**Background**

Builders of small assembly and machine-tending cells need a table-top, six-axis articulated robot arm. It picks up parts of a few kilograms, turns them and sets them down, in two shifts. Drives, supplies and stop circuit sit in an existing cabinet beside the table. People work close by, so nothing may hang from the arm and catch.

**Goals**

- Carry 4 kg, with its centre of mass up to 50 mm ahead of the tool face and 50 mm off its axis.
- Reach 625 mm from the vertical axis to the wrist centre.
- Return to a taught point within ±0.03 mm.
- Turn at 250 degrees a second or more about the first three axes, and 400 about the last three.
- Swing at least 150 degrees each way on the table, and turn the tool at least 300 degrees each way.
- Hold its load when power is cut, and still know its position when power returns.
- Bring eight signal wires and two 4 mm air lines to outlets near the hand.

**Constraints**

- Volume: 300 a year.
- Mass: 30 kg at most.
- Width: 240 mm at most, with the arm straight ahead.
- Foot: inside a 200 mm square, on four M8 screws on a 154 mm square and two 6 mm dowels, 124 mm apart on a line 71 mm from the centre.
- Depth of the base: at most 200 mm behind the vertical axis, sockets included and plugs excluded.
- Tool face: ISO 9409-1-31.5-4-M5. It must bear a downward push of 120 N.
- Cabinet: six 200 V servo outputs, 1,200 W together, each with a 24 V brake output.
- Sealing: IP54, indoors, 5 to 40 °C.
- No cable or hose outside the arm.

The designer's answer:

### 1. What the load asks of six axes

The worst pose is the arm stretched out level. I estimate the moving links, with their drives, at 6.7 kg (upper arm), 3.8 (elbow), 2.3 (forearm) and 1.5 (wrist). About the shoulder axis J2 that gives 9.81 × (4×0.71 + 1.5×0.60 + 2.3×0.47 + 3.8×0.295 + 6.7×0.15) = 68 N m. The 120 N push, with the links at rest, gives 120×0.66 + 40 = 119 N m.

| Axis | Holding payload, N m | Rated | Under 120 N, N m | Peak | Speed, deg/s |
|---|---|---|---|---|---|
| J1 | none | 77.7 | none | 137 | 370 |
| J2 | 68 | 80.8 | 119 | 157 | 330 |
| J3 | 25 | 40.7 | 52 | 82 | 355 |
| J4 | 5.5 | 14.7 | 9 | 34 | 490 |
| J5 | 5.5 | 7.7 | 9 | 16 | 450 |
| J6 | 2 | 4.8 | none | 12 | 720 |

Rated torque is motor × belt ratio × reducer ratio × 0.63 for losses, capped by the reducer. For J2: 1.27 × 101 × 0.63 = 80.8. J1 lifts nothing. It accelerates about 4 kg m², so 137 N m brings it to full speed in 0.2 s.

The motors are 400, 400, 200, 100, 50 and 50 W, which is the cabinet's 1,200 W.

### 2. Strain wave reducers

±0.03 mm at 659 mm is about 9 arc seconds. A planetary gear with one arc minute of play would lose 0.19 mm there. Strain wave units have practically no play and bring their own crossed roller bearing. Sizes are 25, 25, 20, 17, 14 and 14.

### 3. Forks, with power on one side and cables on the other

Shoulder, upper arm and forearm each end in a fork that holds the next link on both sides. The alternative is links side by side, with cables through a hollow reducer. A hollow size 25 unit has a 29 mm bore, and 23 mm inside a protecting sleeve. That is enough at J1, where the harness runs straight, but at J2 and J3 it turns sharply on both sides of the hole. The fork's free side gives the cables a 43 mm hole there. The price is two seats to bore in line in each hub.

A hub can't slide into a fork with its shafts in place. So at J2 and J3 a drive journal enters through the near cheek and bolts to the reducer, and a hollow support journal enters through the far one.

### 4. Motors beside the joints, on belts

A 400 W motor with brake and encoder is 114 mm long. In line with J2 it would start at the drive journal's outer face, 66 mm from the middle, and end at 180. The width limit allows 120. Belts let the motors lie inside the links instead, and the widest covers stay at about 107 a side.

In the base, a motor under the reducer would block the cables' way up. It stands upright 52 mm behind the axis.

J6 is direct. Its 435 g motor in the wrist costs J2 only 0.435 × 9.81 × 0.585 = 2.5 N m, and saves a bevel gear with its play.

### 5. Cast links

Six A356 sand castings form the chain. At 300 a year cores give the motor rooms, bays and cable ways without large dies. Milling from solid would have to reach deep, closed rooms. Walls are mostly 4.5 to 6 mm, outlines have 1.3 degrees of draft, and machined faces carry about 2 mm of stock.

The reducers' output screws carry torque by friction. J2 is the tightest: 157 N m on a 28.5 mm radius is 5.5 kN. Twelve M4 at 4.5 N m clamp with about 5.6 kN each, and hold 10 kN at a friction of 0.15.

The 65 mm bearings in the hubs sit at most 0.04 tight. Aluminium outgrows steel by about 0.04 over 60 K, so only the tightest seat grips to about 80 °C. Within N7 and the bearing's own tolerance a seat can come out with no grip at all, so a tighter fit, and the bearing play to suit it, must be worked out before release.

### 6. Stops

At J1 a cast lug meets a replaceable mild steel pin at 172 degrees. A full-speed overrun brings ½ × 4 × 6.46² ≈ 83 J, which the pin is to absorb by bending. That leaves out the motor's rotor and any torque it still gives; the pin is to be reckoned with both, and tried. J2 leans back onto a rubber pad, and J5 meets two small buffers. J2 forward and both ends of J3 meet bare screws. These and the J5 stop serve slow overruns only. J4 and J6 turn more than once round, so the controller limits them.

### 7. Cables and air

The harness rises through J1, crosses to the far side and passes the J2 and J3 support journals and the J4 sleeve. Each free length is tied with its joint at mid-range: 340 mm over J1, 325 over J2, 296 over J3 and 200 over J4. Twist is then shared both ways. The J6 leads cross J5 in a 126 mm loop. Wires and air end in a well under a soft cap on the forearm.

Each motor has a spring-applied brake and a multi-turn encoder. Two lithium cells in the base keep the encoders counting, each through its own diode, so one can be changed while the other holds.

### 8. Closing the arm

Seven PC-ABS covers close the bays. Foam gaskets 1.5 thick are squeezed to 1, and 33 steel limiters take the screws' clamping force off the plastic. Lip seals close the turning gaps of J1 to J5; J6 relies on its unit's own seal.

### Making

- **Links:** sand cast, milled, painted with the fits masked.
- **Covers and cap:** injection moulded, since they have double curves, screw recesses and exact rims.
- **Journals, shafts, sleeves, deck, adapter and flange:** turned, with fits that must run true cut in one chucking or ground together.
- **Motor plates:** laser-cut aluminium, slotted 1.5 mm each way for belt tension, left bare to pass heat and earth.
- **Gaskets:** die cut.
- **Bought:** motors, reducers, belts, eight pulleys, bearings, seals, sockets. Both 50 W motors and the J5 reducer are short builds made to order; the other motors need shortened shafts.

### Order of assembly

1. Press the stop pin into the base. Build the J1 drive on its deck, tension its belt and lower it in.
2. Bolt on the shoulder through the hole in its saddle.
3. Fit reducer, bearing and seals in the upper arm's hub. Slide it into the fork, add journals, then motor and belt.
4. Repeat for the elbow, with the J4 drive already inside.
5. Bolt on the forearm through its crotch, then fit wrist, J5 drive, J6 drive and flange.
6. Draw in the harness, close plates and covers, and set zero with gauge pins in each joint's notches.

For service, the J2, J3 and J5 belts each lie under one cover. The J1 and J4 belts encircle the harness, which has to be unplugged first. A 200 mm cable loop lets the connector plate draw out still plugged in.

### Check against the brief

- **Payload:** met by calculation; J2 uses 68 of 80.8 N m, J5 5.5 of 7.7. The nominal ratings of these two reducers are 67 and 5.4 N m, so their life in two shifts is to be tested.
- **120 N push:** met for drive torque in short pushes; J2, J3 and J5 then work above their rated torque but below their peak. The tilting loads on the reducers' bearings, at J1 about 130 N m here and 170 at J2's peak torque, are to be confirmed with the supplier.
- **Reach:** met, 40 + 295 + 290 = 625 mm.
- **Repeatability:** to be tested.
- **Speeds:** met by calculation, slowest 330 and 450 degrees a second.
- **Swing and tool turn:** met, 170 and 350 degrees each way.
- **Holding without power:** met by calculation; the J2 brake holds 1.5 × 101 = 151.5 N m. The brakes sit on the motor side of the belts, so a broken belt releases its joint. Small belt-driven arms are commonly braked so, but before release the belts of J2 to J5 must be tested at peak torque and in emergency stops, which also sets their interval for renewal. The manual gives that interval, and has the arm propped before anyone reaches under it.
- **Position kept:** to be tested.
- **Outlets, tool face, foot holes, cabinet:** met: eight pins and two 4 mm unions in the well, 234 mm behind the tool face; four M5 on a 31.5 mm circle; four M8 holes on a 154 mm square, with two 6 mm dowel holes 124 mm apart on a line 71 from the centre; six 200 V motors of 1,200 W together, with 24 V brakes.
- **No cable outside:** missed; the lines run inside up to the outlets, but from there to the hand they run outside. Before release they must be led inside a new wrist, as the J6 motor and its solid shaft bar the way through this one, or the buyer must accept them in a close sleeve that can't hang and catch; its slack must then allow J5's travel and 300 degrees of tool turn each way, which is to be tested. For the new wrist, a hollow J6 drive with its motor off the axis, the lines' way across J5 and their twist are to be worked out.
- **Mass:** design figure 25 kg; the links add up to an estimated 27.3. Either is under 30; to be weighed.
- **Width:** met, about 215 mm.
- **Foot and depth:** met, 177 mm each.
- **IP54 and heat at 40 °C:** to be tested.
- **Volume:** the processes suit 300 a year; not costed.

Weak spots, all still open:

- The bundle bends tighter than four of its own diameters; only the single wires and hoses are within their limits. Wider loops or a thinner bundle must be found, then flexed for as long as two shifts ask.
- A full-speed hit may shear the J2 or J3 stop screw and mark the cheek. Since people work close by, both joints need stops that take a full-speed overrun, as the J1 pin is to do; this need is missed. At J2 the links and payload alone bring ½ × 3.55 × 5.76² ≈ 59 J to a radius of 85 mm, and the forks leave only 2 mm beside the hubs, while the J1 pin bends by 18. The place and size of these stops must be worked out before release, and they may cost some degrees of travel. Whether the rubber pad behind J2, and the screw and buffers of J5, can take such a blow is to be checked too, and any that can't must be made larger. The model doesn't yet have these stops or the new wrist: it still has the bare screws at J2 and J3, and the wrist whose J6 motor and solid shaft keep the lines to the hand outside.
- The upper arm's thin fork is hard to feed when cast, so the first castings are X-rayed, and its feeders or walls changed if they aren't sound.

design.py (build123d, millimetres) builds the pieces and their assembly, and ends with product, the parts list, where each made piece names the folder of its shop programs. Its other words: bodies: what moves as one, the first standing still; joins: how the copies of a body hold; joints: a tree, each at 0 in the pose drawn; couples: gears, screws, belts and cables; order: each copy with the way it comes from, and how far; show: about six seconds of the product at work; stands: false if it is held, hung or bolted down; mounted: what a wall, door or bench holds; yearly: how many are made in a year; spec: the ratings, loads, sizes and flows of such a product; drives: what moves each axis; tools: tool points with their payload; harnesses: wires and cables with their ends, holds and runs, cut to length; tolerances: datums, sizes and fits that matter, by piece. Part 1 of 4:

FILE: design.py
"""Six-axis arm, 4 kg over 625 mm: cast links, moulded covers, belt-driven strain wave joints.

The arm points to -x. Belts lie on the near side (-y), cables on the far side (+y); sizes across are from the middle plane.
"""
import math
from collections import namedtuple
from functools import cache

from build123d import *


# ================================================================ axes
J2_AHEAD, J2_HEIGHT = 40, 360
UPPER_ARM_LENGTH = 295
J4_ABOVE_J3 = 15
FOREARM_LENGTH = 290
FLANGE_AHEAD = 74
PAYLOAD = 4
J2_XZ, J3_XZ, CENTRE = (-J2_AHEAD, J2_HEIGHT), (0, UPPER_ARM_LENGTH), (0, 0)

# ================================================================ skin
# An outline is a chain of circles (x, z, radius) in counter-clockwise order, joined by tangents
# or, where a bare radius stands between two, by an arc of that radius. A negative radius is a hollow.
DRAFT = math.tan(math.radians(1.3))  # of all links, from their middle plane
WALL, RIM, COVER_WALL = 4.5, 4, 2.5
RECESS_WALL = 2  # of a cover, round each screw
COVER_BLENDS = {"shoulder": RECESS_WALL / 2, "cheek": RECESS_WALL / 2, "tail": COVER_WALL / 2}  # in the inside corners of the deep covers
STOCK = 2  # on cast faces that are machined
EDGE_BREAK = 0.3  # the mill chamfers the cut edges of the links that no cover or gasket hides
GASKET_T, GASKET_GAP, GASKET_W = 1.5, 1, 3.2  # free, squeezed and wide
SPACER_D, GASKET_PLAY = {3: 5.2, 4: 6.2}, 0.3  # each screw of the two steel plates clamps through a spacer in its gasket
# Each screw of a moulded cover clamps a steel limiter onto the casting, so the plastic bears only the gasket's push.
LIMITERS, LIMITER_FLANGE, LIMITER_TIGHT = {3: (3.3, 4.5, 2.5, 6.2), 4: (4.4, 6, 4, 7.8)}, 0.5, 0.04  # bore, sleeve, length, flange
FORK_GAP = 2  # between a hub and each cheek
# Each joint has a notch in both its links: at zero a gauge pin of 4 lies in the pair, and the encoder is set.
MARK_W, MARK_LENGTH, MARK_DEPTH = 4, 5, 2  # but for those of J2
J1_MARK = 20  # degrees round from the rear

# Base
FOOT, FOOT_T, FOOT_CORNER, FOOT_PAD_T = 175, 12, 12, 10
FOOT_HOLES, FOOT_RELIEF, FOOT_RELIEF_H = 154, 76, 3
BARREL_LOW_R, BARREL_TOP_R, BARREL_H = 86.5, 84.5, 186
BOX_BACK, BOX_HALF, BOX_LOW, BOX_TOP, BOX_EDGE, BOX_BLEND = 144, 60, 32, 174, 12, 3

# Shoulder, about J1 on the table
SHOULDER_OUTLINE = [(*J2_XZ, 71), (-118, 263, -48), (-67, 208, 14), 1000, (60, 218, 26), (72, 246, 12), -52]
SHOULDER_CROWN = (-22, 330, [(170, 98), (250, 101), (330, 100), (450, 91)])  # x of the ridge, radius across, (z, half width) along it
SHOULDER_EDGE, SHOULDER_SEAM, SHOULDER_FORK = 5, 74, 50
SHOULDER_SCREWS = [(-48, 424), (-66, 282), (-73, 202), (76, 206), (22, 300)]  # both covers: each goes to the nearest spot of the rim
SADDLE_Z = 279
SADDLE = [(-120, 440, 15), (-120, 250, 15), (-98, 250, 15), (-46, SADDLE_Z - 20, -20), (30, SADDLE_Z - 20, -20), (90, 276, 15), (50, 440, 15)]
SKIRT_LOW, SKIRT_LEDGE, SKIRT_TOP = BARREL_H + 1, 191, 206
LUG_TIP, LUG_W, LUG_H, LUG_BLEND = 97, 12, 11, 5
J2_BUFFER, J2_BUFFER_X, J2_BUFFER_SEAT = (75, 15, 8), 66, 257  # the rubber pad in the recess of the rear hump
J2_ANVIL, J2_RIBS, J2_RIB = 8, 36, 5  # the wall under that pad, and two ribs that stand it on the floor: apart, thick

# Upper arm, about J2
KNEE = (28, 122)  # middle of the cheeks' lower ends
CHEEK_OUTLINE = [(*J3_XZ, 54), -140, (*KNEE, 54), 480]
CHEEK_CROWN = (20, 190, [(55, 89), (100, 100), (160, 105), (250, 107), (310, 105), (365, 99)])
CHEEK_EDGE, CHEEK_SEAM, CHEEK_FORK = 6, 78, 62
CHEEK_SCREWS = [(-44, 280), (-17, 135), (78, 150), (58, 285)]
CHEEK_BELT_SCREWS = [(-33, 243), (-16, 155), (28, 68), (78, 155), (58, 285)]  # clear of the drive journal and the motor plate
NECK_OUTLINE = [(0, 0, 71), -70, (22, 118, 46), -80]
HUB_HALF = SHOULDER_FORK - FORK_GAP
CROTCH = [(-50, 345, 30), (-62, 112, 30), (KNEE[0], KNEE[1] + 2, -50), (118, 112, 30), (75, 345, 30)]
CROTCH_BLEND = 24
RELIEF_XZ, RELIEF_D, RELIEF_DEPTH, RELIEF_SLOPE = (88, 229), 60, 2, 1.5  # inside the rear edge of each cheek, where the forearm rolls when folded back
J2_STOP = (-18, 83)
J2_STOP_BOSS = (20, 27)  # under that screw: diameter, its end from the middle plane

# Elbow, about J3. A section is (half width, half height, corner, radius of the sides, radius of top and bottom).
ROOT_SECTION = (52, 51.5, 27, 300, 300)
BELLY_SECTION, BELLY_Z, BELLY_FRONT = (43, 40, 20, 400, 250), -26, -56
ELBOW_FRONT, ELBOW_SEAM = -77, 57
ELBOW_PROFILE = [(-120, 66, 5), (-120, -70, 5), (62, -70, 5), (94, -12, 5), 220, (41, 29, 40)]
ELBOW_HUB_R, ELBOW_HALF, TAIL_BEVEL = 52.5, CHEEK_FORK - FORK_GAP, 5
TAIL_SCREWS = [(s * y, z) for s in (1, -1) for y, z in ((44.5, -6), (33, 51))]  # y, z
J3_STOP = (-66, 3)
J3_NOTCH, J3_NOTCH_RUN = (16, 7), (-27, 10)  # that screw's head runs into it with 3 all round: width and depth; from, to

# Forearm and wrist, about the wrist centre
FOREARM_ROOT = FOREARM_LENGTH + ELBOW_FRONT - FORK_GAP
FOREARM_ROWS = [(0, 59, 42, 7, 150, 500), (50, 59, 46.5, 9, 170, 450), (105, 58, 50.5, 12, 200, 400), (160, 55.5, 52, 18, 250, 340), (FOREARM_ROOT, *ROOT_SECTION)]
FOREARM_SEAM, FOREARM_FORK = 46, 36
RING_FORK, EYE_R = 39.5, 41  # beyond its two milled eyes the fork is wider, where the J6 reducer swings in
FOREARM_SCREWS = [(-34.5, 0, 180), (80, 40.5, 90), (80, -40.5, -90), (203, 32.5, 90), (203, -32.5, -90)]  # x, z, the way its recess opens
SCOOP = [(-45, 45, 36), (-45, -45, 36), (88, -90, 36), (104, 0, -45), (88, 90, 36)]
SCOOP_BLEND, SWING_R = 30, 56
CAP_X, CAP_D, CAP_FLOOR = 170, 68, 45.5
CAP_NOTCH, CAP_NOTCH_TURN = (18, 10, 2), 55  # for a finger nail: length, width, depth under the cap's rim
WRIST_OUTLINE = [(0, 0, 41.5), (7, 0, 36.5)]
WRIST_HALF, NOSE_D, NOSE_AHEAD = 35, 73, 43
WRIST_DOT = (3, 1)  # a gauge point on top of the barrel: diameter, depth

# ================================================================ bought units
PITCH = {3: 0.5, 4: 0.7, 5: 0.8, 6: 1, 8: 1.25, 10: 1, 12: 1}  # M10 and M12 are the fine threads of unions and sockets
CLEAR = {3: 3.4, 4: 4.5, 5: 5.5, 6: 6.6, 8: 9}
HEAD = {3: (5.5, 2.5), 4: (7, 3), 5: (8.5, 4), 6: (10, 5), 8: (13, 6)}  # ISO 4762: head, key
BUTTON_SCREW = (3, 8, 5.7, 1.65, 2)  # ISO 7380, for the wrist journal: thread, length, head, its height, key
PLAY, TIGHT, SNUG = 0.04, 0.02, 0.006  # comes off a pilot; interference of a large and of a small bearing seat
WARM_TIGHT = 0.04  # N7, for the two large bearings in the hubs: the aluminium still grips them at 80 C
FINE = 0.01  # comes off the pilots that centre a wave generator
SLIP, FLOAT = 0.01, 0.2  # of each ball bearing, the ring that turns under the load is tight; the other has this play and end float
ORINGS = {"J2 O-ring": (85, 1.5), "J3 O-ring": (70, 1.5), "Journal O-ring": (52, 1.5), "J4 O-ring": (64, 1.5), "J5 O-ring": (42, 1), "Wrist O-ring": (32, 1), "J6 O-ring": (57, 1),  # bore, cord
          "Mouth O-ring": (38, 1), "Face O-ring": (32, 1), "Output O-ring": (15, 1)}  # these shut the grease rooms of J5 and J6, in grooves of the bought units
GLAND_DEPTH, GLAND_WIDTH = 0.8, 1.3  # in cords: squeezed by 20%, filled to 76%
RIB = 0.6  # by which the rib of a soft plug stands into its hole's wall

Servo = namedtuple("Servo", "watts torque holding square corner pilot pcd screw flange shaft reach stator brake encoder cap grams direct", defaults=(False,))
# The motors of 100 to 400 W are ordered with shafts 5 shorter than stock.
SERVO_400 = Servo(400, 1.27, 1.5, 60, 80, 50, 70, 4, 6, 14, 25, 62, 28, 24, 50, (800, 280, 370, 50))
SERVO_200 = Servo(200, 0.64, 1.5, 60, 80, 50, 70, 4, 6, 14, 25, 45, 28, 24, 50, (500, 180, 370, 50))
SERVO_100 = Servo(100, 0.32, 0.32, 40, 54, 30, 46, 3, 5, 8, 20, 50, 28, 19, 34, (300, 90, 210, 40))
SERVO_50 = Servo(50, 0.16, 0.32, 40, 54, 30, 46, 3, 5, 8, 18, 37, 21, 13, 30, (210, 55, 150, 20))  # a short wrist motor, made to order: stock ones with a brake are 15 to 30 longer
SERVO_TIP = SERVO_50._replace(direct=True)  # the same for J6, with an oil seal, a shoulder on its shaft, and leads in place of sockets
SHAFT_SHOULDER = 10
LEAD_WELL, LEAD_EXIT, LEAD_POST = (7, 6, 4), (5, 3), (-5, 5)  # on its side: across, and from the stator's rear end
FLAT_DEPTH, FLAT_FROM = 0.5, 6.5  # on shafts of 8
KEY, KEY_LENGTH, KEY_SUNK, KEY_FROM = 5, 16, 3, 0.5  # DIN 6885 A on shafts of 14; it starts just inside the pulley's hub

Reducer = namedtuple("Reducer", "size od flange pcd screw body depth face out_d out_pcd out_n out_screw shaft bore in_d in_pcd tail grams")
HOLLOW_25 = Reducer(25, 115, 9, 102, 4, 90, 27.5, 21, 76, 57, 12, 4, 35, 29, 42, 35.5, 33.5, (1428, 420, 200))
HOLLOW_17 = Reducer(17, 84, 7, 74, 3, 64, 28.5, 20, 54, 40, 12, 3, 24, 19, 32, 25.5, 35.5, (680, 200, 120))
CLOSED_25 = Reducer(25, 115, 9, 102, 4, 90, 27.5, 21, 76, 57, 12, 4, 34, 0, 16, 27.5, 0, (1380, 420, 200))  # driven through the middle of the output
CLOSED_20 = Reducer(20, 95, 8, 84, 3, 74, 25.5, 19, 62, 46, 8, 4, 34, 0, 16, 27.5, 0, (900, 260, 150))
OUTPUT_PROUD, OUTPUT_PILOT = 3, 2
UNIT_THREAD = 1.5  # depth of the threads in output and input, in diameters
FLAT_OD, FLAT_FLANGE, FLAT_PCD, FLAT_BODY, FLAT_FACE, FLAT_OUT_D, FLAT_OUT_PCD = 57, 3, 51, 42, 14.5, 31, 23  # J5 unit
TIP_OD, TIP_RINGS, TIP_PCD, TIP_OUT_D, TIP_INNER_PCD, TIP_BORE = 74, (5, 12, 18), 66, 56, 50, 24  # J6 unit
TIP_FACE = TIP_RINGS[-1] + 0.5
GENERATOR_D, MOUTH_D, TIP_PILOT, FLAT_BORE = 34, 36, 2.5, 13

Groove = namedtuple("Groove", "depth root tip flare")  # of a pulley: radii at the root and at the tooth's tip, degrees of each flank
HTD_5M, HTD_3M, S2M = Groove(2.16, 1.56, 0.48, 7), Groove(1.28, 0.91, 0.3, 7), Groove(0.8, 0.6, 0.19, 5)
BELT_TOOTH, BELT_FILLET = 0.955, 0.9  # a belt's tooth and the fillet at its root, as shares of the groove
Belt = namedtuple("Belt", "kind pitch width teeth driver driven back land groove")
J1_BELT = Belt("HTD 5M", 5, 9, 52, 28, 34, 1.2, 0.57, HTD_5M)
J2_BELT = Belt("HTD 5M", 5, 9, 72, 24, 24, 1.2, 0.57, HTD_5M)
J3_BELT = Belt("HTD 3M", 3, 9, 148, 32, 32, 0.8, 0.38, HTD_3M)
J4_BELT = Belt("HTD 3M", 3, 6, 72, 30, 44, 0.8, 0.38, HTD_3M)
J5_BELT = Belt("S2M", 2, 6, 130, 30, 30, 0.4, 0.25, S2M)
# Each belt runs between two flanges and has one open side to go on by. flanges: on the hub's side, on the outer side
Pulley = namedtuple("Pulley", "belt bore hub_d hub rim face screw screw_z flanges", defaults=((True, True),))
J1_PULLEY = Pulley(J1_BELT, 14, 28, 8, 1.2, 10.3, 4, 5.5)
J2_PULLEY = Pulley(J2_BELT, 14, 28, 8, 1.2, 10.3, 4, 5.5)
J3_PULLEY = Pulley(J3_BELT, 14, 28, 8, 1.2, 10.3, 4, 5.5)
J4_PULLEY = Pulley(J4_BELT, 8, 18, 7, 1, 7, 3, 3.5)
J5_PULLEY = Pulley(J5_BELT, 8, 0, 0, 0.6, 6.4, 3, 3.8, (True, False))
J2_INPUT_PULLEY, J3_INPUT_PULLEY = (pulley._replace(flanges=(False, False)) for pulley in (J2_PULLEY, J3_PULLEY))
J5_INPUT_PULLEY = J5_PULLEY._replace(flanges=(False, True))
PULLEY_OFF = 5  # from a motor's face to its pulley's hub

BEARINGS = {"6810": (50, 65, 7), "6806": (30, 42, 7), "6902": (15, 28, 7), "688": (8, 16, 4), "685": (5, 11, 3)}  # the last two are open, and run in the J5 gear's grease
# Slim dust and splash seals, turned to order. The units of J1 to J4 keep their grease with their own; that of J5 is kept by its input seal.
SEALS = {"J1 seal": (140, 160, 6), "J2 seal": (85, 120, 7), "J3 seal": (70, 98, 7), "J4 seal": (64, 80, 7), "J5 seal": (42, 52, 4), "Journal seal": (50, 65, 5), "Wrist seal": (30, 42, 4), "J5 input seal": (8, 15, 3)}
SEAL_TIGHT, LIP_TIGHT = 0.3, 0.8  # on the diameter: a seal's rim in its bore, its lip on the shaft
SNAP_RING, SNAP_GROOVE = (2.3, 1.5, 6), (66.2, 1.6)  # SB 65, for a bore: width, thickness and gap; diameter and width of its groove
WEAR_SLEEVE, SLEEVE_TIGHT = 139.4, 0.1  # bore of the thin steel track of the J1 seal, and its interference on the shoulder's spigot

# ================================================================ inside
# J1
DECK_TOP, DECK_T, DECK_D, DECK_PCD, LEDGE_R = 174, 10, 158, 148, 68
# Aluminium plates and blocks lead the motors' heat into the castings: about 0.8 K/W at J1, 0.6 at J2 and 1.6 at J4.
J1_BLOCK, J1_BLOCK_R, J1_BLOCK_TURN = (45, 12, 38), 56, 57  # two, left and right of the belt
J1_BLOCK_TAPS, J1_BLOCK_SCREWS, J1_BLOCK_GRIP = 32, 12, 21  # apart: the screws of the plate, and those into the deck
J1_TIE, TIE_POST = (-6, 30), 80
FLOOR_LOW, FLOOR_T, SPIGOT_LOW, SPIGOT_BORE = DECK_TOP + HOLLOW_25.face, 7, 180.5, 128
SADDLE_HOLE, SADDLE_PLUG, SLEEVE_FLANGE = 66, 70, 3  # the hole is cored, then milled for its plug
J1_SLEEVE, J4_SLEEVE = (27, 23, 72, 47, 39), (17.5, 15, 71, 33, 26)  # outside, bore, length, flange, bolt circle
J1_WHEEL, J4_WHEEL, TOPPING = (12, 4), (8, 2), 0.15  # hollow pulleys: width, depth of the pilot; what the tooth cutter takes off the blank
BOTTOM_D, BOTTOM_T, BOTTOM_PCD, BOTTOM_SEAT = 168, 1.5, 153, 6
BRAKE_ROOM = 33  # radius about the J1 motor to which the barrel is relieved, under the box
# The lug meets the head of a mild steel pin. Its tapered neck stays straight under the drive's 1.5 kN, yields along its length from 3.3 kN,
# and takes the 83 J of a full-speed overrun in 18 mm, at 5.8 kN at most, which is half of what the lug bears. Only the pin is renewed.
STOP_X, STOP_HEAD, STOP_NECK, STOP_COLLAR, STOP_SHANK = 95, (15, 5), (14, 9.5, 27), (18, 1.5), (16, 24)  # diameters and lengths
STOP_CONE, STOP_POCKET, STOP_PAD = 3, (30, 19), 6  # under the head; the neck bends in a pocket of the box's roof, which a foam pad keeps clean
STOP_SEAT = SKIRT_LEDGE - STOP_HEAD[1] - STOP_CONE - STOP_NECK[2] - STOP_COLLAR[1]
PANEL_T, PANEL_SCREWS = 4, [(s * y, z) for s in (1, -1) for y, z in ((52.5, 41), (53, 103), (51, 164))]
MOTOR_SOCKET, ENCODER_SOCKET, USER_SOCKET, AIR_UNIONS, EARTH = (22, 98), (-14, 122), (-14, 66), [(10, 158), (30, 158)], (-14, 46)  # y, z
FITTING_FLATS, FITTING_HEX = {10: 13, 12: 15}, 5  # of the air unions and user sockets, by their threads; an O-ring lies under each hexagon
HAN_CUTOUT, HAN_HOLES, DSUB_CUTOUT, DSUB_HOLES = (35, 60), (32, 83), (11.4, 41.4), 47.04  # Han 10 B and D-sub 25 panel sizes
SCREWLOCK = 5  # the posts that hold the D-sub take the thumb screws of its plug
HAN_PINS = [(4.5 * (i - 2.5), 7 * (3 - j)) for j in range(7) for i in range(6)]
BOARD, BOARD_HOLES, BOARD_T, BOARD_POST = (50, 92), (43, 78), 1.6, 8
CELLS, HOLDER_PEGS = [(-9.5, 18), (9.5, 18)], [(6, -2.75), (-6, -49.25)]  # plus pins of the two cell holders, and their pegs from there
CARRIER_Y, CARRIER_Z, CARRIER_SCREWS, CARRIER_REACH, CARRIER_FOOT = -45, 89, 60, 62, 24
SHEET = 1.5
BRACKET_W, BRACKET_WAIST, BRACKET_FOOT, BRACKET_H = 14, 8, 10, 24
BRACKET_NECK, BRACKET_SLOT = (14, 20), (5, 2, 10)  # a tie lies round the neck, or passes the slot: width, height, level
MOTOR_PLATE = {60: 6, 40: 5}  # thickness by the motor's frame
SLIDE = 1.5  # each way, to tighten a belt
WINDOW_SPARE, WINDOW_CORNER = 1, {60: 9, 40: 5}  # a motor's cored window: room past each end of that slide; radius by the motor's frame

# J2 and J3, outward from a cheek's inner face
CHEEK_FLOOR, MOTOR_PAD, JOURNAL_PAD, OUTPUT_SUNK = 6, 8, 10, 7
DriveJournal = namedtuple("DriveJournal", "unit spigot flange pcd screw oring")
J2_JOURNAL, J3_JOURNAL = DriveJournal(CLOSED_25, 85, 110, 98, 5, "J2 O-ring"), DriveJournal(CLOSED_20, 70, 92, 82, 4, "J3 O-ring")
JOURNAL_FLANGE, JOURNAL_GRIP = 6, 11
STUB_FLANGE, STUB_BEARING, STUB_PULLEY, STUB_END = 4, 10, 20, 40  # from the output's face
SUPPORT = ("6810", 52, 78, 66, 4, 6, 4, 43, 18, JOURNAL_PAD)  # bearing, pilot, flange, bolt circle, screw, screws, flange thickness, bore, shaft length, pilot length
BEARING_SUNK, BEARING_BOSS = 14, 18  # from a hub's far face to the inner side of its bearing, and to the end of the boss round it
J2_MOTOR_X = -28
J2_SLOTS, J3_SLOTS, J5_SLOTS = [(-6, 39), (38, 22), (38, -22)], [(0, 39), (38, 0), (-38, 0)], [(0, 28), (0, -28), (29, 0)]
SHOULDER_WINDOW = [(-38, 231, 18), (50, 228, 16), (38, 244, 16), (-38, 253, 18)]
SHOULDER_BRACKET, CHEEK_BRACKET = (-12, 288, 30), (0, 165, 0)  # x, z, turn
KNEE_ROOM, KNEE_WINDOW = 47, [(30, 127, 39), (33, 104, 25)]

# J4
J4_SEAT, J4_WALL, J4_MOTOR_Y = -83, 16, 11
J4_BLOCK, J4_BLOCK_H = (HOLLOW_17.pcd / 2, 7.4, 24, 156), 33  # radius, width, from, to: it curves round the reducer on its bolt circle
J4_POST_ANGLES, J4_BLOCK_TURN, J4_TIE = (90, 30, 330), -60, (11, 43)
ROOT_WALL, CROTCH_HOLE, CROTCH_PLUG, CROTCH_SEAT = 6, 47, 50, 70  # the hole is cored, then bored for its plug

# J5 and J6
FOREARM_PAD, FOREARM_FLOOR, CROTCH_WALL, J5_MOTOR_PAD, PARTITION = 42, 43.5, 5.5, 35, (28.5, 33.5)  # each eye has 6 of thread between two milled faces
WRIST_SUPPORT = ("6806", 32, 50, 42, 3, 4, 2, 25, 12, FOREARM_PAD - FOREARM_FORK)
FOREARM_WINDOW = [(0, 0, 37), (100, -23, 20), (160, -24, 17), (160, 24, 17), (100, 23, 20)]
CLIP_SCREWS, CLIP_BORES, CLIP_POST, CLIP_T, CLIP_PAD = [(147, -10), (59, -10)], (6.8, 4.3), 25, 0.8, 45
CAP_T, CAP_UNDER_PULLEY, J5_PULLEY_AT = 1.5, 1, 46.5
CAP_NOSE_D, CAP_NOSE = 20, 4  # it carries the outer input bearing inside the wave generator's hollow
J5_STOP_R, J5_STOP_PAD, J5_STOP_TURN = 33.5, 45.5, 122  # an M5 screw in the near cheek, whose tip runs in a groove of the wrist body
J5_GROOVE, J5_BUFFER = 6.5, (8, 4.5)  # the groove's width; a buffer at each of its ends
WELL_X, WELL_D, WELL_FLOOR, WELL_UNDER = 160, 44, 33, 29
WELL_SOCKET, WELL_UNIONS, CAP_SKIRT = (149.5, 0), [(166, 10.5), (166, -10.5)], 6  # a deep socket goes over each hexagon
ADAPTER_D, ADAPTER_T, WRIST_ROOM, WRIST_GRIP = 57, 6, 21.5, 3
TOOL_DISC, TOOL_BOSS, TOOL_RECESS, TOOL_BOSS_H, TOOL_PCD = 59, 40, 20, 6, 31.5  # ISO 9409-1-31.5-4-M5
TOOL_DISC_T, TOOL_GRIP = 5.5, 2.3


# ================================================================ places
def facing(at, out, x=(1, 0, 0)):
    """A place whose z points out of the work."""
    return Location(Plane(at, x, out))


def near(s, xz=CENTRE):
    return facing((xz[0], -s, xz[1]), (0, -1, 0))


def far(s, xz=CENTRE):
    return facing((xz[0], s, xz[1]), (0, 1, 0))


def above(z, xy=CENTRE):
    return Location((*xy, z))


def below(z, xy=CENTRE):
    return facing((*xy, z), (0, 0, -1))


def ahead(x, yz=CENTRE):
    return facing((x, *yz), (-1, 0, 0), (0, 1, 0))


def behind(x, yz=CENTRE):
    return facing((x, *yz), (1, 0, 0), (0, 1, 0))


def up(place, z):
    return place * Pos(0, 0, z)


def lifted(places, z):
    return [up(place, z) for place in places]


def over(place):
    """The same place, seen from the other side."""
    return place * Rot(180, 0, 0)


def polar(r, angle):
    return r * math.cos(math.radians(angle)), r * math.sin(math.radians(angle))


def ring(place, pcd, count, start=0):
    return [place * Pos(*polar(pcd / 2, start + 360 * k / count)) for k in range(count)]


def spread(place, points):
    return [place * Pos(*point) for point in points]


def corners(w, h):
    return [(a * w / 2, b * h / 2) for a in (1, -1) for b in (1, -1)]


def pitch_r(belt, teeth):
    return teeth * belt.pitch / (2 * math.pi)


def centres(belt):
    """The distance at which a belt is tight."""
    step = pitch_r(belt, belt.driven - belt.driver)
    free = belt.pitch * (belt.teeth - (belt.driver + belt.driven) / 2) / 4
    return free + math.sqrt(free * free - step * step / 2)


def track(pulley):
    """From the end of a pulley's hub to the middle of its belt."""
    return pulley.hub + pulley.rim + pulley.face / 2


def toward(a, b):
    return Rot(0, 0, math.degrees(math.atan2(b[1] - a[1], b[0] - a[0])))


ORIGIN = Location()
UPPER = Pos(-J2_AHEAD, 0, J2_HEIGHT)
ELBOW = UPPER * Pos(0, 0, UPPER_ARM_LENGTH)
WRIST = ELBOW * Pos(-FOREARM_LENGTH, 0, J4_ABOVE_J3)

J1_UNIT = above(DECK_TOP)
J1_MOTOR = above(DECK_TOP - DECK_T - J1_BLOCK[2] - MOTOR_PLATE[60], (centres(J1_BELT), 0))
J1_BLOCKS = [Rot(0, 0, s * J1_BLOCK_TURN) * below(DECK_TOP - DECK_T, (J1_BLOCK_R, 0)) * Rot(0, 0, 90 * s) for s in (1, -1)]
J1_POSTS, J1_BLOCK_BOLTS = ([tuple(place.position)[:2] for foot in J1_BLOCKS for place in ring(foot, apart, 2)] for apart in (J1_BLOCK_TAPS, J1_BLOCK_SCREWS))
J1_HUB = up(J1_UNIT, -HOLLOW_25.tail + J1_WHEEL[1] - J1_WHEEL[0])
J1_STOP = above(STOP_SEAT, (STOP_X, 0)) * Rot(0, 0, 90)
PANEL = behind(BOX_BACK + GASKET_GAP)
EARTH_SEAT = over(PANEL * Pos(*EARTH))
CARRIER = facing((BOX_BACK + GASKET_GAP, CARRIER_Y, CARRIER_Z), (0, 1, 0), (-1, 0, 0))
BOARD_MIDDLE = Pos(CARRIER_REACH - BOARD[0] / 2, 0, SHEET)
CARRIER_HOLES = [(CARRIER_Y + CARRIER_FOOT - 7, CARRIER_Z + s * CARRIER_SCREWS / 2) for s in (1, -1)]

J2_PAD = above(J2_BUFFER_SEAT, (J2_BUFFER_X, 0)) * Rot(0, 0, 90)
J2_MOTOR_XZ = (J2_MOTOR_X, J2_HEIGHT - math.sqrt(centres(J2_BELT) ** 2 - (J2_MOTOR_X + J2_AHEAD) ** 2))
J3_MOTOR_XZ = (KNEE[0], UPPER_ARM_LENGTH - math.sqrt(centres(J3_BELT) ** 2 - KNEE[0] ** 2))
Fork = namedtuple("Fork", "output unit input motor rotor support")


def fork(link, half, axis, motor, unit):
    """Where the parts of J2 or J3 lie; what turns with the belt points from the joint to the motor."""
    output, face, turn = link * near(half - OUTPUT_SUNK, axis), link * near(half + MOTOR_PAD, motor), toward(axis, motor)
    return Fork(output, up(output, -unit.face), output * turn, face, face * turn, link * far(half, axis))


J2 = fork(Pos(), SHOULDER_FORK, J2_XZ, J2_MOTOR_XZ, CLOSED_25)
J3 = fork(UPPER, CHEEK_FORK, J3_XZ, J3_MOTOR_XZ, CLOSED_20)

J4_YZ = (0, J4_ABOVE_J3)
J4_MOTOR_YZ = (J4_MOTOR_Y, J4_ABOVE_J3 - math.sqrt(centres(J4_BELT) ** 2 - J4_MOTOR_Y**2))
J4_PLATE_X = J4_SEAT + J4_WALL + J4_BLOCK_H
J4_BOLTS = {angle: (polar(HOLLOW_17.pcd / 2, angle)[0], J4_ABOVE_J3 + polar(HOLLOW_17.pcd / 2, angle)[1]) for angle in range(0, 360, 30)}
J4_POSTS = [J4_BOLTS[angle] for angle in J4_POST_ANGLES]
J4_SHORT_BOLTS = [yz for angle, yz in J4_BOLTS.items() if angle not in J4_POST_ANGLES]
J4_TURN = toward(J4_YZ, J4_MOTOR_YZ).inverse()
J4_UNIT = ELBOW * ahead(J4_SEAT, J4_YZ)
J4_MOTOR = ELBOW * ahead(J4_PLATE_X + MOTOR_PLATE[40], J4_MOTOR_YZ)
J4_HUB = up(J4_UNIT, -HOLLOW_17.tail + J4_WHEEL[1] - J4_WHEEL[0]) * J4_TURN
ROOT_FACE = FOREARM_LENGTH + J4_SEAT - HOLLOW_17.face

J5_MOTOR_XZ = (centres(J5_BELT), 0)
J5_UNIT = WRIST * near(FOREARM_PAD)
J5_MOTOR = WRIST * near(J5_MOTOR_PAD, J5_MOTOR_XZ)
J5_OUTPUT = FOREARM_PAD - FLAT_FACE
WRIST_MARK_R = WRIST_OUTLINE[0][2] - WRIST_HALF * DRAFT
J5_STOP = near(J5_STOP_PAD, (J5_STOP_R, 0))
J5_GROOVE_END = J5_STOP_TURN + math.degrees((5 + J5_BUFFER[0]) / 2 / J5_STOP_R)
J5_BUFFERS = [near(WRIST_HALF, polar(J5_STOP_R, s * J5_GROOVE_END)) for s in (1, -1)]
J6_UNIT = WRIST * ahead(-NOSE_AHEAD)
J6_MOTOR = up(J6_UNIT, -ADAPTER_T)
LEAD_FACE, LEAD_FOOT = (behind(SERVO_TIP.square / 2, (-across, along - SERVO_TIP.stator)) for across, along in (LEAD_EXIT, LEAD_POST))
# Hold of the harness: clip, bore, place
CLIPS = {
    "forearm": ("Large clip-1", CLIP_BORES[0], WRIST * far(CLIP_POST - PARTITION[0], CLIP_SCREWS[0]) * Rot(0, 0, -90)),
    "cheek": ("Small clip-1", CLIP_BORES[1], WRIST * far(CLIP_PAD, CLIP_SCREWS[1]) * Rot(0, 0, -90)),
    "wrist": ("Small clip-2", CLIP_BORES[1], J6_MOTOR * up(LEAD_FOOT, CLIP_POST) * Rot(0, 0, -90)),
}
TOOL_POINT = WRIST * ahead(-FLANGE_AHEAD)
TOOL_H = FLANGE_AHEAD - NOSE_AHEAD - TIP_FACE

# Axis: servo, place of its case (sockets toward x), place of its rotor (key or flat toward x)
MOTORS = {
    1: (SERVO_400, J1_MOTOR * Rot(0, 0, 180), J1_MOTOR),
    2: (SERVO_400, J2.motor, J2.rotor),
    3: (SERVO_200, J3.motor, J3.rotor),
    4: (SERVO_100, J4_MOTOR * Rot(0, 0, -90), J4_MOTOR * J4_TURN),
    5: (SERVO_50, J5_MOTOR, J5_MOTOR * Rot(0, 0, 180)),
    6: (SERVO_TIP, J6_MOTOR, J6_MOTOR),
}
# Bought pulleys: kind, place of the hub's end
PULLEYS = {
    "J1 rotor": (J1_PULLEY, up(MOTORS[1][2], PULLEY_OFF)),
    "J2 rotor": (J2_PULLEY, up(J2.rotor, PULLEY_OFF)),
    "J2 input": (J2_INPUT_PULLEY, up(J2.input, STUB_PULLEY)),
    "J3 rotor": (J3_PULLEY, up(J3.rotor, PULLEY_OFF)),
    "J3 input": (J3_INPUT_PULLEY, up(J3.input, STUB_PULLEY)),
    "J4 rotor": (J4_PULLEY, up(MOTORS[4][2], PULLEY_OFF)),
    "J5 rotor": (J5_PULLEY, up(MOTORS[5][2], J5_PULLEY_AT - J5_MOTOR_PAD)),
    "J5 input": (J5_INPUT_PULLEY, WRIST * near(J5_PULLEY_AT)),
}
KEYED = [shaft for shaft, (pulley, _) in PULLEYS.items() if pulley.bore == 14]


def sockets(servo):
    """The mouths of a servo's power and encoder sockets, each with the part that it lies in."""
    rear = servo.stator + servo.brake + servo.encoder
    if servo.direct:
        return []
    if servo is SERVO_200:
        return [("encoder", below(-rear, (x, 0))) for x in (12, -12)]
    power = ("stator", behind(servo.square / 2, (0, 5 - servo.stator)))
    return [power, ("encoder", behind(servo.cap / 2, (0, servo.encoder - 8 - rear)))]


BRACKETS = [link * far(half + MOTOR_PAD, (x, z)) * Rot(0, 0, -turn) for link, half, (x, z, turn) in ((ORIGIN, SHOULDER_FORK, SHOULDER_BRACKET), (UPPER, CHEEK_FORK, CHEEK_BRACKET))]


# ================================================================ shaping helpers
def side(y):
    """The plane of side outlines at y: x along x, y along z."""
    return Plane.XZ.offset(-y)


def meeting(a, p, b, q):
    """The point that lies p from a and q from b, left of the way from a to b."""
    span, way = (b - a).length, (b - a).normalized()
    along = (p * p - q * q + span * span) / (2 * span)
    return a + way * along + Vector(-way.Y, way.X) * math.sqrt(p * p - along * along)


def chain(circles, inset=0.0):
    """The closed outline round a chain of circles, set in by inset."""
    ring = []
    for k, item in enumerate(circles):
        if isinstance(item, tuple):
            ring.append((Vector(item[:2]), item[2] - inset))
        else:
            a, b = (circles[k - 1], circles[(k + 1) % len(circles)])[:: 1 if item > 0 else -1]
            ring.append((meeting(Vector(a[:2]), item - a[2], Vector(b[:2]), item - b[2]), item - inset))
    heads = [math.atan2((b - a).Y, (b - a).X) + math.asin(round((p - q) / (b - a).length, 12)) for (a, p), (b, q) in zip(ring, ring[1:] + ring[:1])]
    touch = lambda k, head: ring[k][0] + Vector(math.sin(head), -math.cos(head)) * ring[k][1]
    edges = []
    for k, (_, r) in enumerate(ring):
        turn = (heads[k] - heads[k - 1]) % math.copysign(2 * math.pi, r)
        edges.append(Edge.make_three_point_arc(*(touch(k, heads[k - 1] + turn * f) for f in (0, 0.5, 1))))
        start, end = touch(k, heads[k]), touch((k + 1) % len(ring), heads[k])
        if (end - start).length > 0.001:
            edges.append(Edge.make_line(start, end))
    return Wire(edges)


def prism(circles, *ys, inset=0.0):
    """An outline drawn across through the given y, with draft away from the middle plane."""
    return Solid.make_loft([side(y) * chain(circles, inset + abs(y) * DRAFT) for y in ys], ruled=True)


def bay(circles, floor, rim, inset=0.0):
    """A pocket in a link's side, which widens from its rounded floor to the rim."""
    body = Solid.make_loft([side(y) * chain(circles, inset + abs(2 * rim - y) * DRAFT) for y in (floor, 1.2 * rim)], ruled=True)
    return body.fillet(2, [e for e in body.edges() if abs(e.center().Y - floor) < 0.01])


def slab(circles, half, edge, inset=0.0):
    """A drafted outline between two flat sides, with rounded edges."""
    body = prism(circles, inset - half, 0, half - inset, inset=inset)
    rims = [e for e in body.edges() if abs(e.center().Y) > half - inset - 0.01]
    return body.fillet(edge - inset, rims) if edge > inset else body


@cache
def crowned(which, inset=0.0):
    """The +y half of the shoulder or of the upper arm's cheeks: a drafted outline under a crown, with a rounded edge."""
    circles, (x, across, ridge), edge = {"shoulder": (SHOULDER_OUTLINE, SHOULDER_CROWN, SHOULDER_EDGE), "cheek": (CHEEK_OUTLINE, CHEEK_CROWN, CHEEK_EDGE)}[which]
    hub = max(y for _, y in ridge) - across
    line = [Vector(x, y - inset, z) for z, y in ridge]
    axis = Axis((x, hub, 0), (0, 0, 1))
    back = Wire.make_polygon([line[-1], (x, hub, line[-1].Z), (x, hub, line[0].Z), line[0]], close=False)
    crown = Solid.revolve(Face(Wire([Edge.make_spline(line), *back.edges()])).rotate(axis, -60), 120, axis)
    body = (prism(circles, 0, 120, inset=inset) & crown).solid()
    return body.fillet(edge - inset, body.faces().filter_by(GeomType.REVOLUTION).edges())


def section(x, w, h, corner, flank, top, inset=0.0, z=0.0):
    """A rounded square with crowned sides, across the forearm's axis at x."""
    w, h, corner, flank, top = (v - inset for v in (w, h, corner, flank, top))
    a, b = Vector(w - flank, 0), Vector(0, h - top)
    centre = meeting(a, flank - corner, b, top - corner)
    out, up = (centre - a).normalized(), (centre - b).normalized()
    quarter = [(p.X, p.Y) for p in (centre + d * corner for d in (out, (out + up).normalized(), up))]
    half = [*quarter, (0, h), *((-u, v) for u, v in quarter[::-1]), (-w, 0)]
    points = [(x, s * u, z + s * v) for s in (1, -1) for u, v in half]
    return Wire([Edge.make_three_point_arc(points[k], points[k + 1], points[(k + 2) % 16]) for k in range(0, 16, 2)])


def block(x0, x1, y0, y1, z0, z1):
    return Solid.make_box(abs(x1 - x0), abs(y1 - y0), abs(z1 - z0), Plane((min(x0, x1), min(y0, y1), min(z0, z1))))


def between(y0, y1):
    return block(-500, 500, y0, y1, -500, 500)


@cache
def forearm_skin(inset=0.0):
    """Lofted from the root to the wrist, where the last section swings round the J5 axis."""
    rows = [section(*row, inset) for row in FOREARM_ROWS]
    upper = (Face(rows[0]) & block(-1, 1, -99, 99, 0, 99)).face()
    return Solid.make_loft(rows).fuse(Solid.revolve(upper, 180, Axis((0, 0, 0), (0, -1, 0)))).solid()


def elbow_tube(x0, x1, belly_from, inset=0.0, taper=0.0):
    """The elbow's rounded square and its belly, narrowing behind the seam by taper."""
    loft_of = lambda size, z, start: Solid.make_loft([section(x, *size, inset + (x - ELBOW_SEAM) * taper, z) for x in (start, x1)], ruled=True)
    return loft_of(ROOT_SECTION, J4_ABOVE_J3, x0), loft_of(BELLY_SECTION, BELLY_Z, belly_from)


def box_section(inset=0.0):
    """The connector box seen from behind; the roof falls and the floor rises away from the middle."""
    half, fall = BOX_HALF - inset, BOX_HALF * DRAFT
    low, top = BOX_LOW + inset, BOX_TOP - inset
    face = Face(Wire.make_polygon([(0, low), (half, low + fall), (half, top - fall), (0, top), (-half, top - fall), (-half, low + fall)]))
    face = face.fillet_2d(BOX_EDGE - inset, [v for v in face.vertices() if abs(v.X) > 1 and v.Y > top - 2])
    return face.fillet_2d(7 - inset, [v for v in face.vertices() if abs(v.X) > 1 and v.Y < low + 2])


def peg(place, d, z0, z1, taper=0.0):
    """A round of diameter d at z0 along a place's z, which narrows toward z1 by taper a side."""
    plane = Plane(up(place, z0) if z1 > z0 else over(up(place, z0)))
    length = abs(z1 - z0)
    return Solid.make_cone(d / 2, d / 2 - length * taper, length, plane) if taper else Solid.make_cylinder(d / 2, length, plane)


def spun(points):
    """A profile of (radius, z) turned about z."""
    return Solid.revolve(Face(Wire.make_polygon([(r, 0, z) for r, z in points])), 360, Axis.Z)


def rounded(x0, x1, z0, z1, r):
    return [(x0 + r, z0 + r, r), (x1 - r, z0 + r, r), (x1 - r, z1 - r, r), (x0 + r, z1 - r, r)]


def bow(r, width, start, end):
    """The circles of a band with round ends, which curves about the origin from one angle to the other."""
    return [(*polar(r, start), width / 2), (0, 0, r + width / 2), (*polar(r, end), width / 2), (0, 0, width / 2 - r)]


def groove_side(belt, teeth):
    """One side of a pulley's groove on +x: its bottom, the two ends of the flank, the end of the tip's radius and the middle of the land."""
    (depth, root, tip, flare), r = belt.groove, pitch_r(belt, teeth) - belt.land
    along, across = Vector(polar(1, flare)), Vector(polar(1, flare + 90))
    foot = Vector(r - depth + root, 0) + across * root
    head = foot + along * (math.sqrt((r - tip) ** 2 - (foot.dot(across) + tip) ** 2) - foot.dot(along))
    return Vector(r - depth, 0), foot, head, (head + across * tip).normalized() * r, Vector(polar(r, 180 / teeth))


def toothed(belt, teeth):
    """The section of a pulley."""
    bottom, foot, head, crest, land = groove_side(belt, teeth)
    other, step = lambda p: Vector(p.X, -p.Y), 360 / teeth
    with BuildLine(mode=Mode.PRIVATE) as tooth:
        RadiusArc(other(crest), other(head), -belt.groove.tip)
        Line(other(head), other(foot))
        ThreePointArc(other(foot), bottom, foot)
        Line(foot, head)
        RadiusArc(head, crest, -belt.groove.tip)
        ThreePointArc(crest, land, other(crest).rotate(Axis.Z, step))
    return Face(Wire([edge.rotate(Axis.Z, k * step) for k in range(teeth) for edge in tooth.edges()]))


def rim_spots(circles, points, seam):
    """Screw places 6.5 inside an outline: x, z and the way out."""
    spots = []
    for point in points:
        inner = chain(circles, 6.5 + seam * DRAFT).closest_points(Vector(point))[0]
        out = chain(circles).closest_points(inner)[0] - inner
        spots.append((round(inner.X, 1), round(inner.Y, 1), round(math.degrees(math.atan2(out.Y, out.X)))))
    return spots


SHOULDER_SPOTS = rim_spots(SHOULDER_OUTLINE, SHOULDER_SCREWS, SHOULDER_SEAM)
CHEEK_SPOTS, CHEEK_BELT_SPOTS = (rim_spots(CHEEK_OUTLINE, points, CHEEK_SEAM) for points in (CHEEK_SCREWS, CHEEK_BELT_SCREWS))

# ================================================================ machined features
# Each starts at its places and goes depth into the work. core: the hole that is there already.
Cut = namedtuple("Cut", "kind name places d depth core", defaults=(0,))
LEAD_IN = 0.5
POINT = math.tan(math.radians(20))  # of a 140 degree drill


def faced(name, place, size, stock):
    return Cut("face", name, [up(place, stock)], size, stock)


def spotted(name, places, d, stock, core=0):
    return Cut("pocket", name, lifted(places, stock), d, stock, core)


def sunk(name, places, d, depth, core=0):
    return Cut("pocket", name, places, d, depth, core)


def seat(name, place, d, depth, core=0):
    """An H7 bore with a lead-in."""
    return Cut("seat", name, [place], d, depth, core)


def sealed_seat(name, place, oring, depth, core=0):
    """A seat with a step at its mouth, in which the flange squeezes an O-ring."""
    d, cord = ORINGS[oring]
    step = GLAND_DEPTH * cord
    return sunk(f"{oring} step", [place], d + 2 * GLAND_WIDTH * cord, step, core), seat(name, up(place, -step), d, depth - step, core)


def drilled(name, places, d, depth):
    return Cut("drill", name, places, d, depth)


def tapped(name, places, d, depth):
    return Cut("tap", name, places, d, depth)


def slotted(name, places, length, width, depth):
    return Cut("slot", name, places, (length, width), depth)


def edge_mark(joint, face, r, turn):
    """A zero mark, cut along the joint's axis into the rim of a face."""
    return slotted(f"{joint} zero mark", [face * Rot(0, 0, turn) * Pos(r - MARK_DEPTH + MARK_W, 0)], 2 * MARK_W, MARK_W, MARK_LENGTH)


def skin_mark(joint, edge):
    """A zero mark, cut into the cast skin across its edge."""
    return slotted(f"{joint} zero mark", [up(edge, 1)], 2 * MARK_LENGTH, MARK_W, MARK_DEPTH + 1)


def tap_drill(cut):
    """Diameter and depth of the hole under a thread."""
    return round(cut.d - PITCH[cut.d] + 0.01, 1), cut.depth + 3 * PITCH[cut.d]


def cutter(cut):
    """What a feature takes away, below z = 0."""
    if cut.kind in ("face", "flanks"):
        return block(-cut.d[0] / 2, cut.d[0] / 2, -cut.d[1] / 2, cut.d[1] / 2, 0, -cut.depth)
    if cut.kind == "teeth":
        return peg(ORIGIN, 2 * pitch_r(*cut.d) + 2, 0, -cut.depth) - Solid.extrude(toothed(*cut.d), (0, 0, -cut.depth))
    if cut.kind == "slot":
        end = (cut.d[0] - cut.d[1]) / 2
        return Solid.extrude(Face(chain([(-end, 0, cut.d[1] / 2), (end, 0, cut.d[1] / 2)])), (0, 0, -cut.depth))
    if cut.kind == "bow":
        return Solid.extrude(Face(chain(bow(*cut.d))), (0, 0, -cut.depth))
    r, z = cut.d / 2, -cut.depth
    if cut.kind == "spigot":
        return spun([(cut.core / 2 - LEAD_IN, 0), (r, 0), (r, z), (cut.core / 2, z), (cut.core / 2, -LEAD_IN)])
    if cut.kind == "seat":
        return spun([(0, 0), (r + LEAD_IN, 0), (r, -LEAD_IN), (r, z), (0, z)])
    if cut.kind == "tap":
        d, depth = tap_drill(cut)
        return spun([(0, 0), (r, 0), (r, z), (d / 2, z), (d / 2, -depth), (0, -depth - d / 2 * POINT)])
    return spun([(0, 0), (r, 0), (r, z), (0, z - r * POINT * (cut.kind == "drill"))])


def machine(cuts):
    """Cuts the features into the part that is being built."""
    for cut in cuts:
        tool = cutter(cut)
        add([tool.moved(place) for place in cut.places], mode=Mode.SUBTRACT)

def lathe_profile(outside, inside, edge=LEAD_IN, mouths=()):
    """The (radius, z) outline of a turned piece. Each side reads z, diameter, z, diameter ... z, with a pair of diameters for a cone.
    Square outer corners are chamfered, but for the ends of a bore whose mouths will be rounded."""
    ends = lambda d: d if isinstance(d, tuple) else (d, d)
    steps = lambda side: list(dict.fromkeys((d / 2, side[k + j]) for k in range(1, len(side), 2) for d, j in zip(ends(side[k]), (-1, 1))))
    sharp, points = [Vector(p) for p in steps(outside) + steps(inside)[::-1]], []
    for before, corner, after in zip(sharp[-1:] + sharp, sharp, sharp[1:] + sharp[:1]):
        a, b = corner - before, after - corner
        size = min(edge, 0.4 * a.length, 0.4 * b.length)
        broken = corner.X > (inside[1] / 2 if mouths else 0) and a.cross(b).Z > 0 and a.dot(b) == 0
        points += [corner - a.normalized() * size, corner + b.normalized() * size] if broken else [corner]
    return [(round(p.X, 3), round(p.Y, 3)) for p in points]


# ================================================================ cast links
# Each *_form gives the body that the pattern leaves, with its stock, and the cores that hollow it, with their prints.
def boss(place, top, d=10):
    """A drafted boss that stands in a bay, up to top."""
    return peg(place, d, top, 1, -DRAFT)


def cored(place, d, start, end):
    """A cored hole along y, d across at its outer end."""
    return peg(place, d, end, start, -DRAFT)


def motor_window(xz, square, along, start, end):
    """It is longer the way the motor slides: along is 0 for x, 90 for z."""
    w, h = (square / 2 + SLIDE + spare + end * DRAFT for spare in polar(WINDOW_SPARE, along))
    return prism(rounded(xz[0] - w, xz[0] + w, xz[1] - h, xz[1] + h, WINDOW_CORNER[square]), -start, -end)


@cache
def base_form():
    half, lean = FOOT / 2, FOOT / 4 * DRAFT
    plan = Face(Wire.make_polygon([(s * x, s * y, -10) for s in (1, -1) for x, y in ((half - lean, -half), (half + lean, 0), (half - lean, half))]))
    plan = Solid.extrude(plan.fillet_2d(FOOT_CORNER, [v for v in plan.vertices() if abs(v.Y) > 1]), (0, 0, BARREL_H + 30))
    barrel = spun([(0, 0), (BARREL_LOW_R + 4, 0), (BARREL_LOW_R + 4, FOOT_T - 0.5), (BARREL_LOW_R + 1.2, FOOT_T + 1.5), (BARREL_LOW_R, FOOT_T + 4.5), (BARREL_TOP_R, BARREL_H + 6), (0, BARREL_H + 6)])
    foot = prism(rounded(-110, 110, -20, FOOT_T + half * DRAFT, 5), -95, 0, 95)
    box = Solid.extrude(box_section().moved(behind(40)), (BOX_BACK, 0, 0))
    limits = prism(rounded(-120, BOX_BACK + STOCK + 1.5, -2 * STOCK, BARREL_H + 2 * STOCK, 3), -95, 0, 95)
    body = ((foot.fuse(barrel) & plan).fuse(box) & between(0, 99)).solid()
    body = body.fillet(BOX_BLEND, [e for e in body.edges() if e.geom_type in (GeomType.ELLIPSE, GeomType.BSPLINE) and e.center().Y > 1 and e.center().Z > BOX_LOW])
    bulge = lambda r, top: spun([(0, FOOT_T + 4), (r - 5, FOOT_T + 4), (r, BOX_LOW - 6), (r, top), (0, top)]).moved(Pos(centres(J1_BELT), 0) * Rot(0, 0, 180))
    body = body.fuse(body.mirror(Plane.XZ)).fuse(bulge(BRAKE_ROOM + WALL, BOX_LOW + 2)) & limits
    deck, inner = DECK_TOP - DECK_T, BARREL_LOW_R - WALL
    room = spun([(0, -30), (inner - 1, -30), (inner - 1, BOTTOM_SEAT - 1), (inner, FOOT_T), (BARREL_TOP_R - WALL, deck - 22), (LEDGE_R, deck - 14), (LEDGE_R, deck + STOCK),
                 (DECK_D / 2 - STOCK, deck + STOCK), (DECK_D / 2 - STOCK, BARREL_H + 30), (0, BARREL_H + 30)])
    lugs = [peg(place * Pos(*polar(3, 45 + 90 * k)), 17, -35, 18) for k, place in enumerate(ring(above(0), BOTTOM_PCD, 4, 45))]
    bosses = [peg(behind(BOX_BACK, yz), 11, -18, 40) for yz in PANEL_SCREWS]
    box_room = Solid.extrude(box_section(WALL).moved(behind(45)), (BOX_BACK - 15, 0, 0))
    wide, rear, low = STOP_POCKET[0] / 2 + WALL, STOP_X + STOP_POCKET[1] / 2 + WALL, STOP_SEAT - STOP_SHANK[1]
    stop_boss = [Solid.extrude(Face(chain(rounded(x, rear, -wide, wide, 8))), (0, 0, BOX_TOP - z)).moved(above(z)) for x, z in ((BARREL_TOP_R, low), (LEDGE_R, deck - 14))]
    box_room = box_room.cut(*bosses, peg(above(deck - 14), 2 * BARREL_TOP_R, 0, 40), *stop_boss)
    pulley_way = peg(above(deck, (centres(J1_BELT) - 1, 0)), 53, -25, STOCK + 4)
    prints = prism(rounded(-120, BOX_BACK + 25, -25, BARREL_H + 25, 3), -95, 0, 95)
    return body, [room.cut(*lugs).fuse(box_room, pulley_way, bulge(BRAKE_ROOM, BOX_LOW + 2 * WALL)) & prints]


def base_cuts():
    bolts = spread(above(FOOT_PAD_T), corners(FOOT_HOLES, FOOT_HOLES))
    (_, seal_d, seal_w), pocket = SEALS["J1 seal"], BOX_TOP + BOX_BLEND - STOP_SEAT
    return [
        faced("foot", below(0), (FOOT + 6, FOOT + 6), 3 * STOCK),
        slotted("reliefs between the corner pads", [below(0), below(0) * Rot(0, 0, 90)], FOOT + FOOT_RELIEF + 6, FOOT_RELIEF, FOOT_RELIEF_H),
        sunk("bottom plate seat", [below(0)], BOTTOM_D + 1, BOTTOM_SEAT, 130),
        tapped("bottom plate screws", ring(below(BOTTOM_SEAT), BOTTOM_PCD, 4, 45), 3, 7),
        Cut("ream", "dowel holes 6 H7", [below(0, (x, 71)) for x in (62, -62)], 6, FOOT_T + 2),
        faced("top of the barrel", above(BARREL_H), (2 * BARREL_TOP_R + 4,) * 2, 3 * STOCK),
        seat("J1 seal", above(BARREL_H), seal_d, seal_w, DECK_D - 2 * STOCK),
        seat("deck", above(BARREL_H - seal_w), DECK_D, BARREL_H - seal_w - DECK_TOP + DECK_T, 2 * LEDGE_R),
        tapped("deck screws", ring(above(DECK_TOP - DECK_T), DECK_PCD, 8, 22.5), 5, 11.5),
        edge_mark("J1", above(BARREL_H), BARREL_TOP_R, J1_MARK),
        slotted("pocket of the J1 stop", [up(J1_STOP, pocket)], *STOP_POCKET, pocket),
        Cut("ream", "J1 stop 16 H7", [J1_STOP], STOP_SHANK[0], STOP_SHANK[1] + STOCK),
        spotted("corner pads", [above(FOOT_PAD_T, xy) for xy in corners(FOOT_HOLES + 12, FOOT_HOLES + 12)], 38, 5),
        drilled("mounting holes for M8", [over(up(bolt, -FOOT_PAD_T)) for bolt in bolts], CLEAR[8], FOOT_T + 2),
        faced("mouth of the box", behind(BOX_BACK, (0, (BOX_LOW + BOX_TOP) / 2)), (2 * BOX_HALF + 4, BOX_TOP - BOX_LOW + 4), 3 * STOCK),
        tapped("connector plate screws", [behind(BOX_BACK, yz) for yz in PANEL_SCREWS], 4, 10),
        tapped("side holes of the foot", [far(FOOT / 2, (x, 7.5)) for x in (32, -32)], 5, 4),
    ]


def cast(form, cuts):
    body, cores = form
    with BuildPart() as casting:
        add(body)
        for core in cores:
            add(core, mode=Mode.SUBTRACT)
        machine(cuts)
    return casting.part


def make_base():
    return cast(base_form(), base_cuts())


def fork_bays(outline, half, seam, axis, pad_d, motor, slots, belt_spots, spots, bracket):
    """The belt bay and the cable bay of a fork, less their pads and bosses."""
    pad, top = half + MOTOR_PAD + STOCK, seam + 20
    belt_side = bay(outline, -half - CHEEK_FLOOR, -seam, RIM).cut(
        boss(near(0, axis), half + JOURNAL_PAD + STOCK, pad_d),
        *(boss(place, pad, 12) for place in spread(near(0, motor), slots)),
        *(boss(near(0, spot[:2]), top) for spot in belt_spots))
    cable_side = bay(outline, half + CHEEK_FLOOR, seam, RIM).cut(
        boss(far(0, axis), half + JOURNAL_PAD + STOCK, SUPPORT[2] + 6),
        boss(far(0, bracket[:2]), pad, 14),
        *(boss(far(0, spot[:2]), top) for spot in spots))
    return belt_side, cable_side


def fork_bores(half, axis, journal):
    end = half + JOURNAL_PAD + 10
    return [cored(near(0, axis), journal.spigot - 2 * STOCK - 1, half - 5, end), cored(far(0, axis), SUPPORT[1] - 2 * STOCK - 1, half - 5, end)]


def fork_cuts(half, seam, axis, journal, motor, slots, belt_spots, spots, bracket):
    pad, feet = half + JOURNAL_PAD, spread(near(half + MOTOR_PAD, motor), slots)
    _, pilot, flange, pcd, screw, count = SUPPORT[:6]
    tab = [far(half + MOTOR_PAD, bracket[:2])]
    return [
        spotted("drive journal pad", [near(pad, axis)], journal.flange + 1, STOCK + 1, journal.spigot - 6),
        *sealed_seat("drive journal", near(pad, axis), journal.oring, JOURNAL_PAD + 1, journal.spigot - 6),
        tapped("drive journal screws", ring(near(pad, axis), journal.pcd, 8, 22.5), journal.screw, JOURNAL_PAD + 2),
        spotted("motor plate pads", feet, 14, STOCK + 1),
        tapped("motor plate screws", feet, 4, MOTOR_PAD + 2),
        tapped("near cover screws", [near(seam, spot[:2]) for spot in belt_spots], 4, 10),
        spotted("support journal pad", [far(pad, axis)], flange + 1, STOCK + 1, pilot - 6),
        *sealed_seat("support journal", far(pad, axis), "Journal O-ring", JOURNAL_PAD + 1, pilot - 6),
        tapped("support journal screws", ring(far(pad, axis), pcd, count), screw, JOURNAL_PAD + 2),
        spotted("cable bracket pad", tab, 20, STOCK + 1),
        tapped("cable bracket screw", tab, 4, MOTOR_PAD + 2),
        tapped("far cover screws", [far(seam, spot[:2]) for spot in spots], 4, 10),
    ]
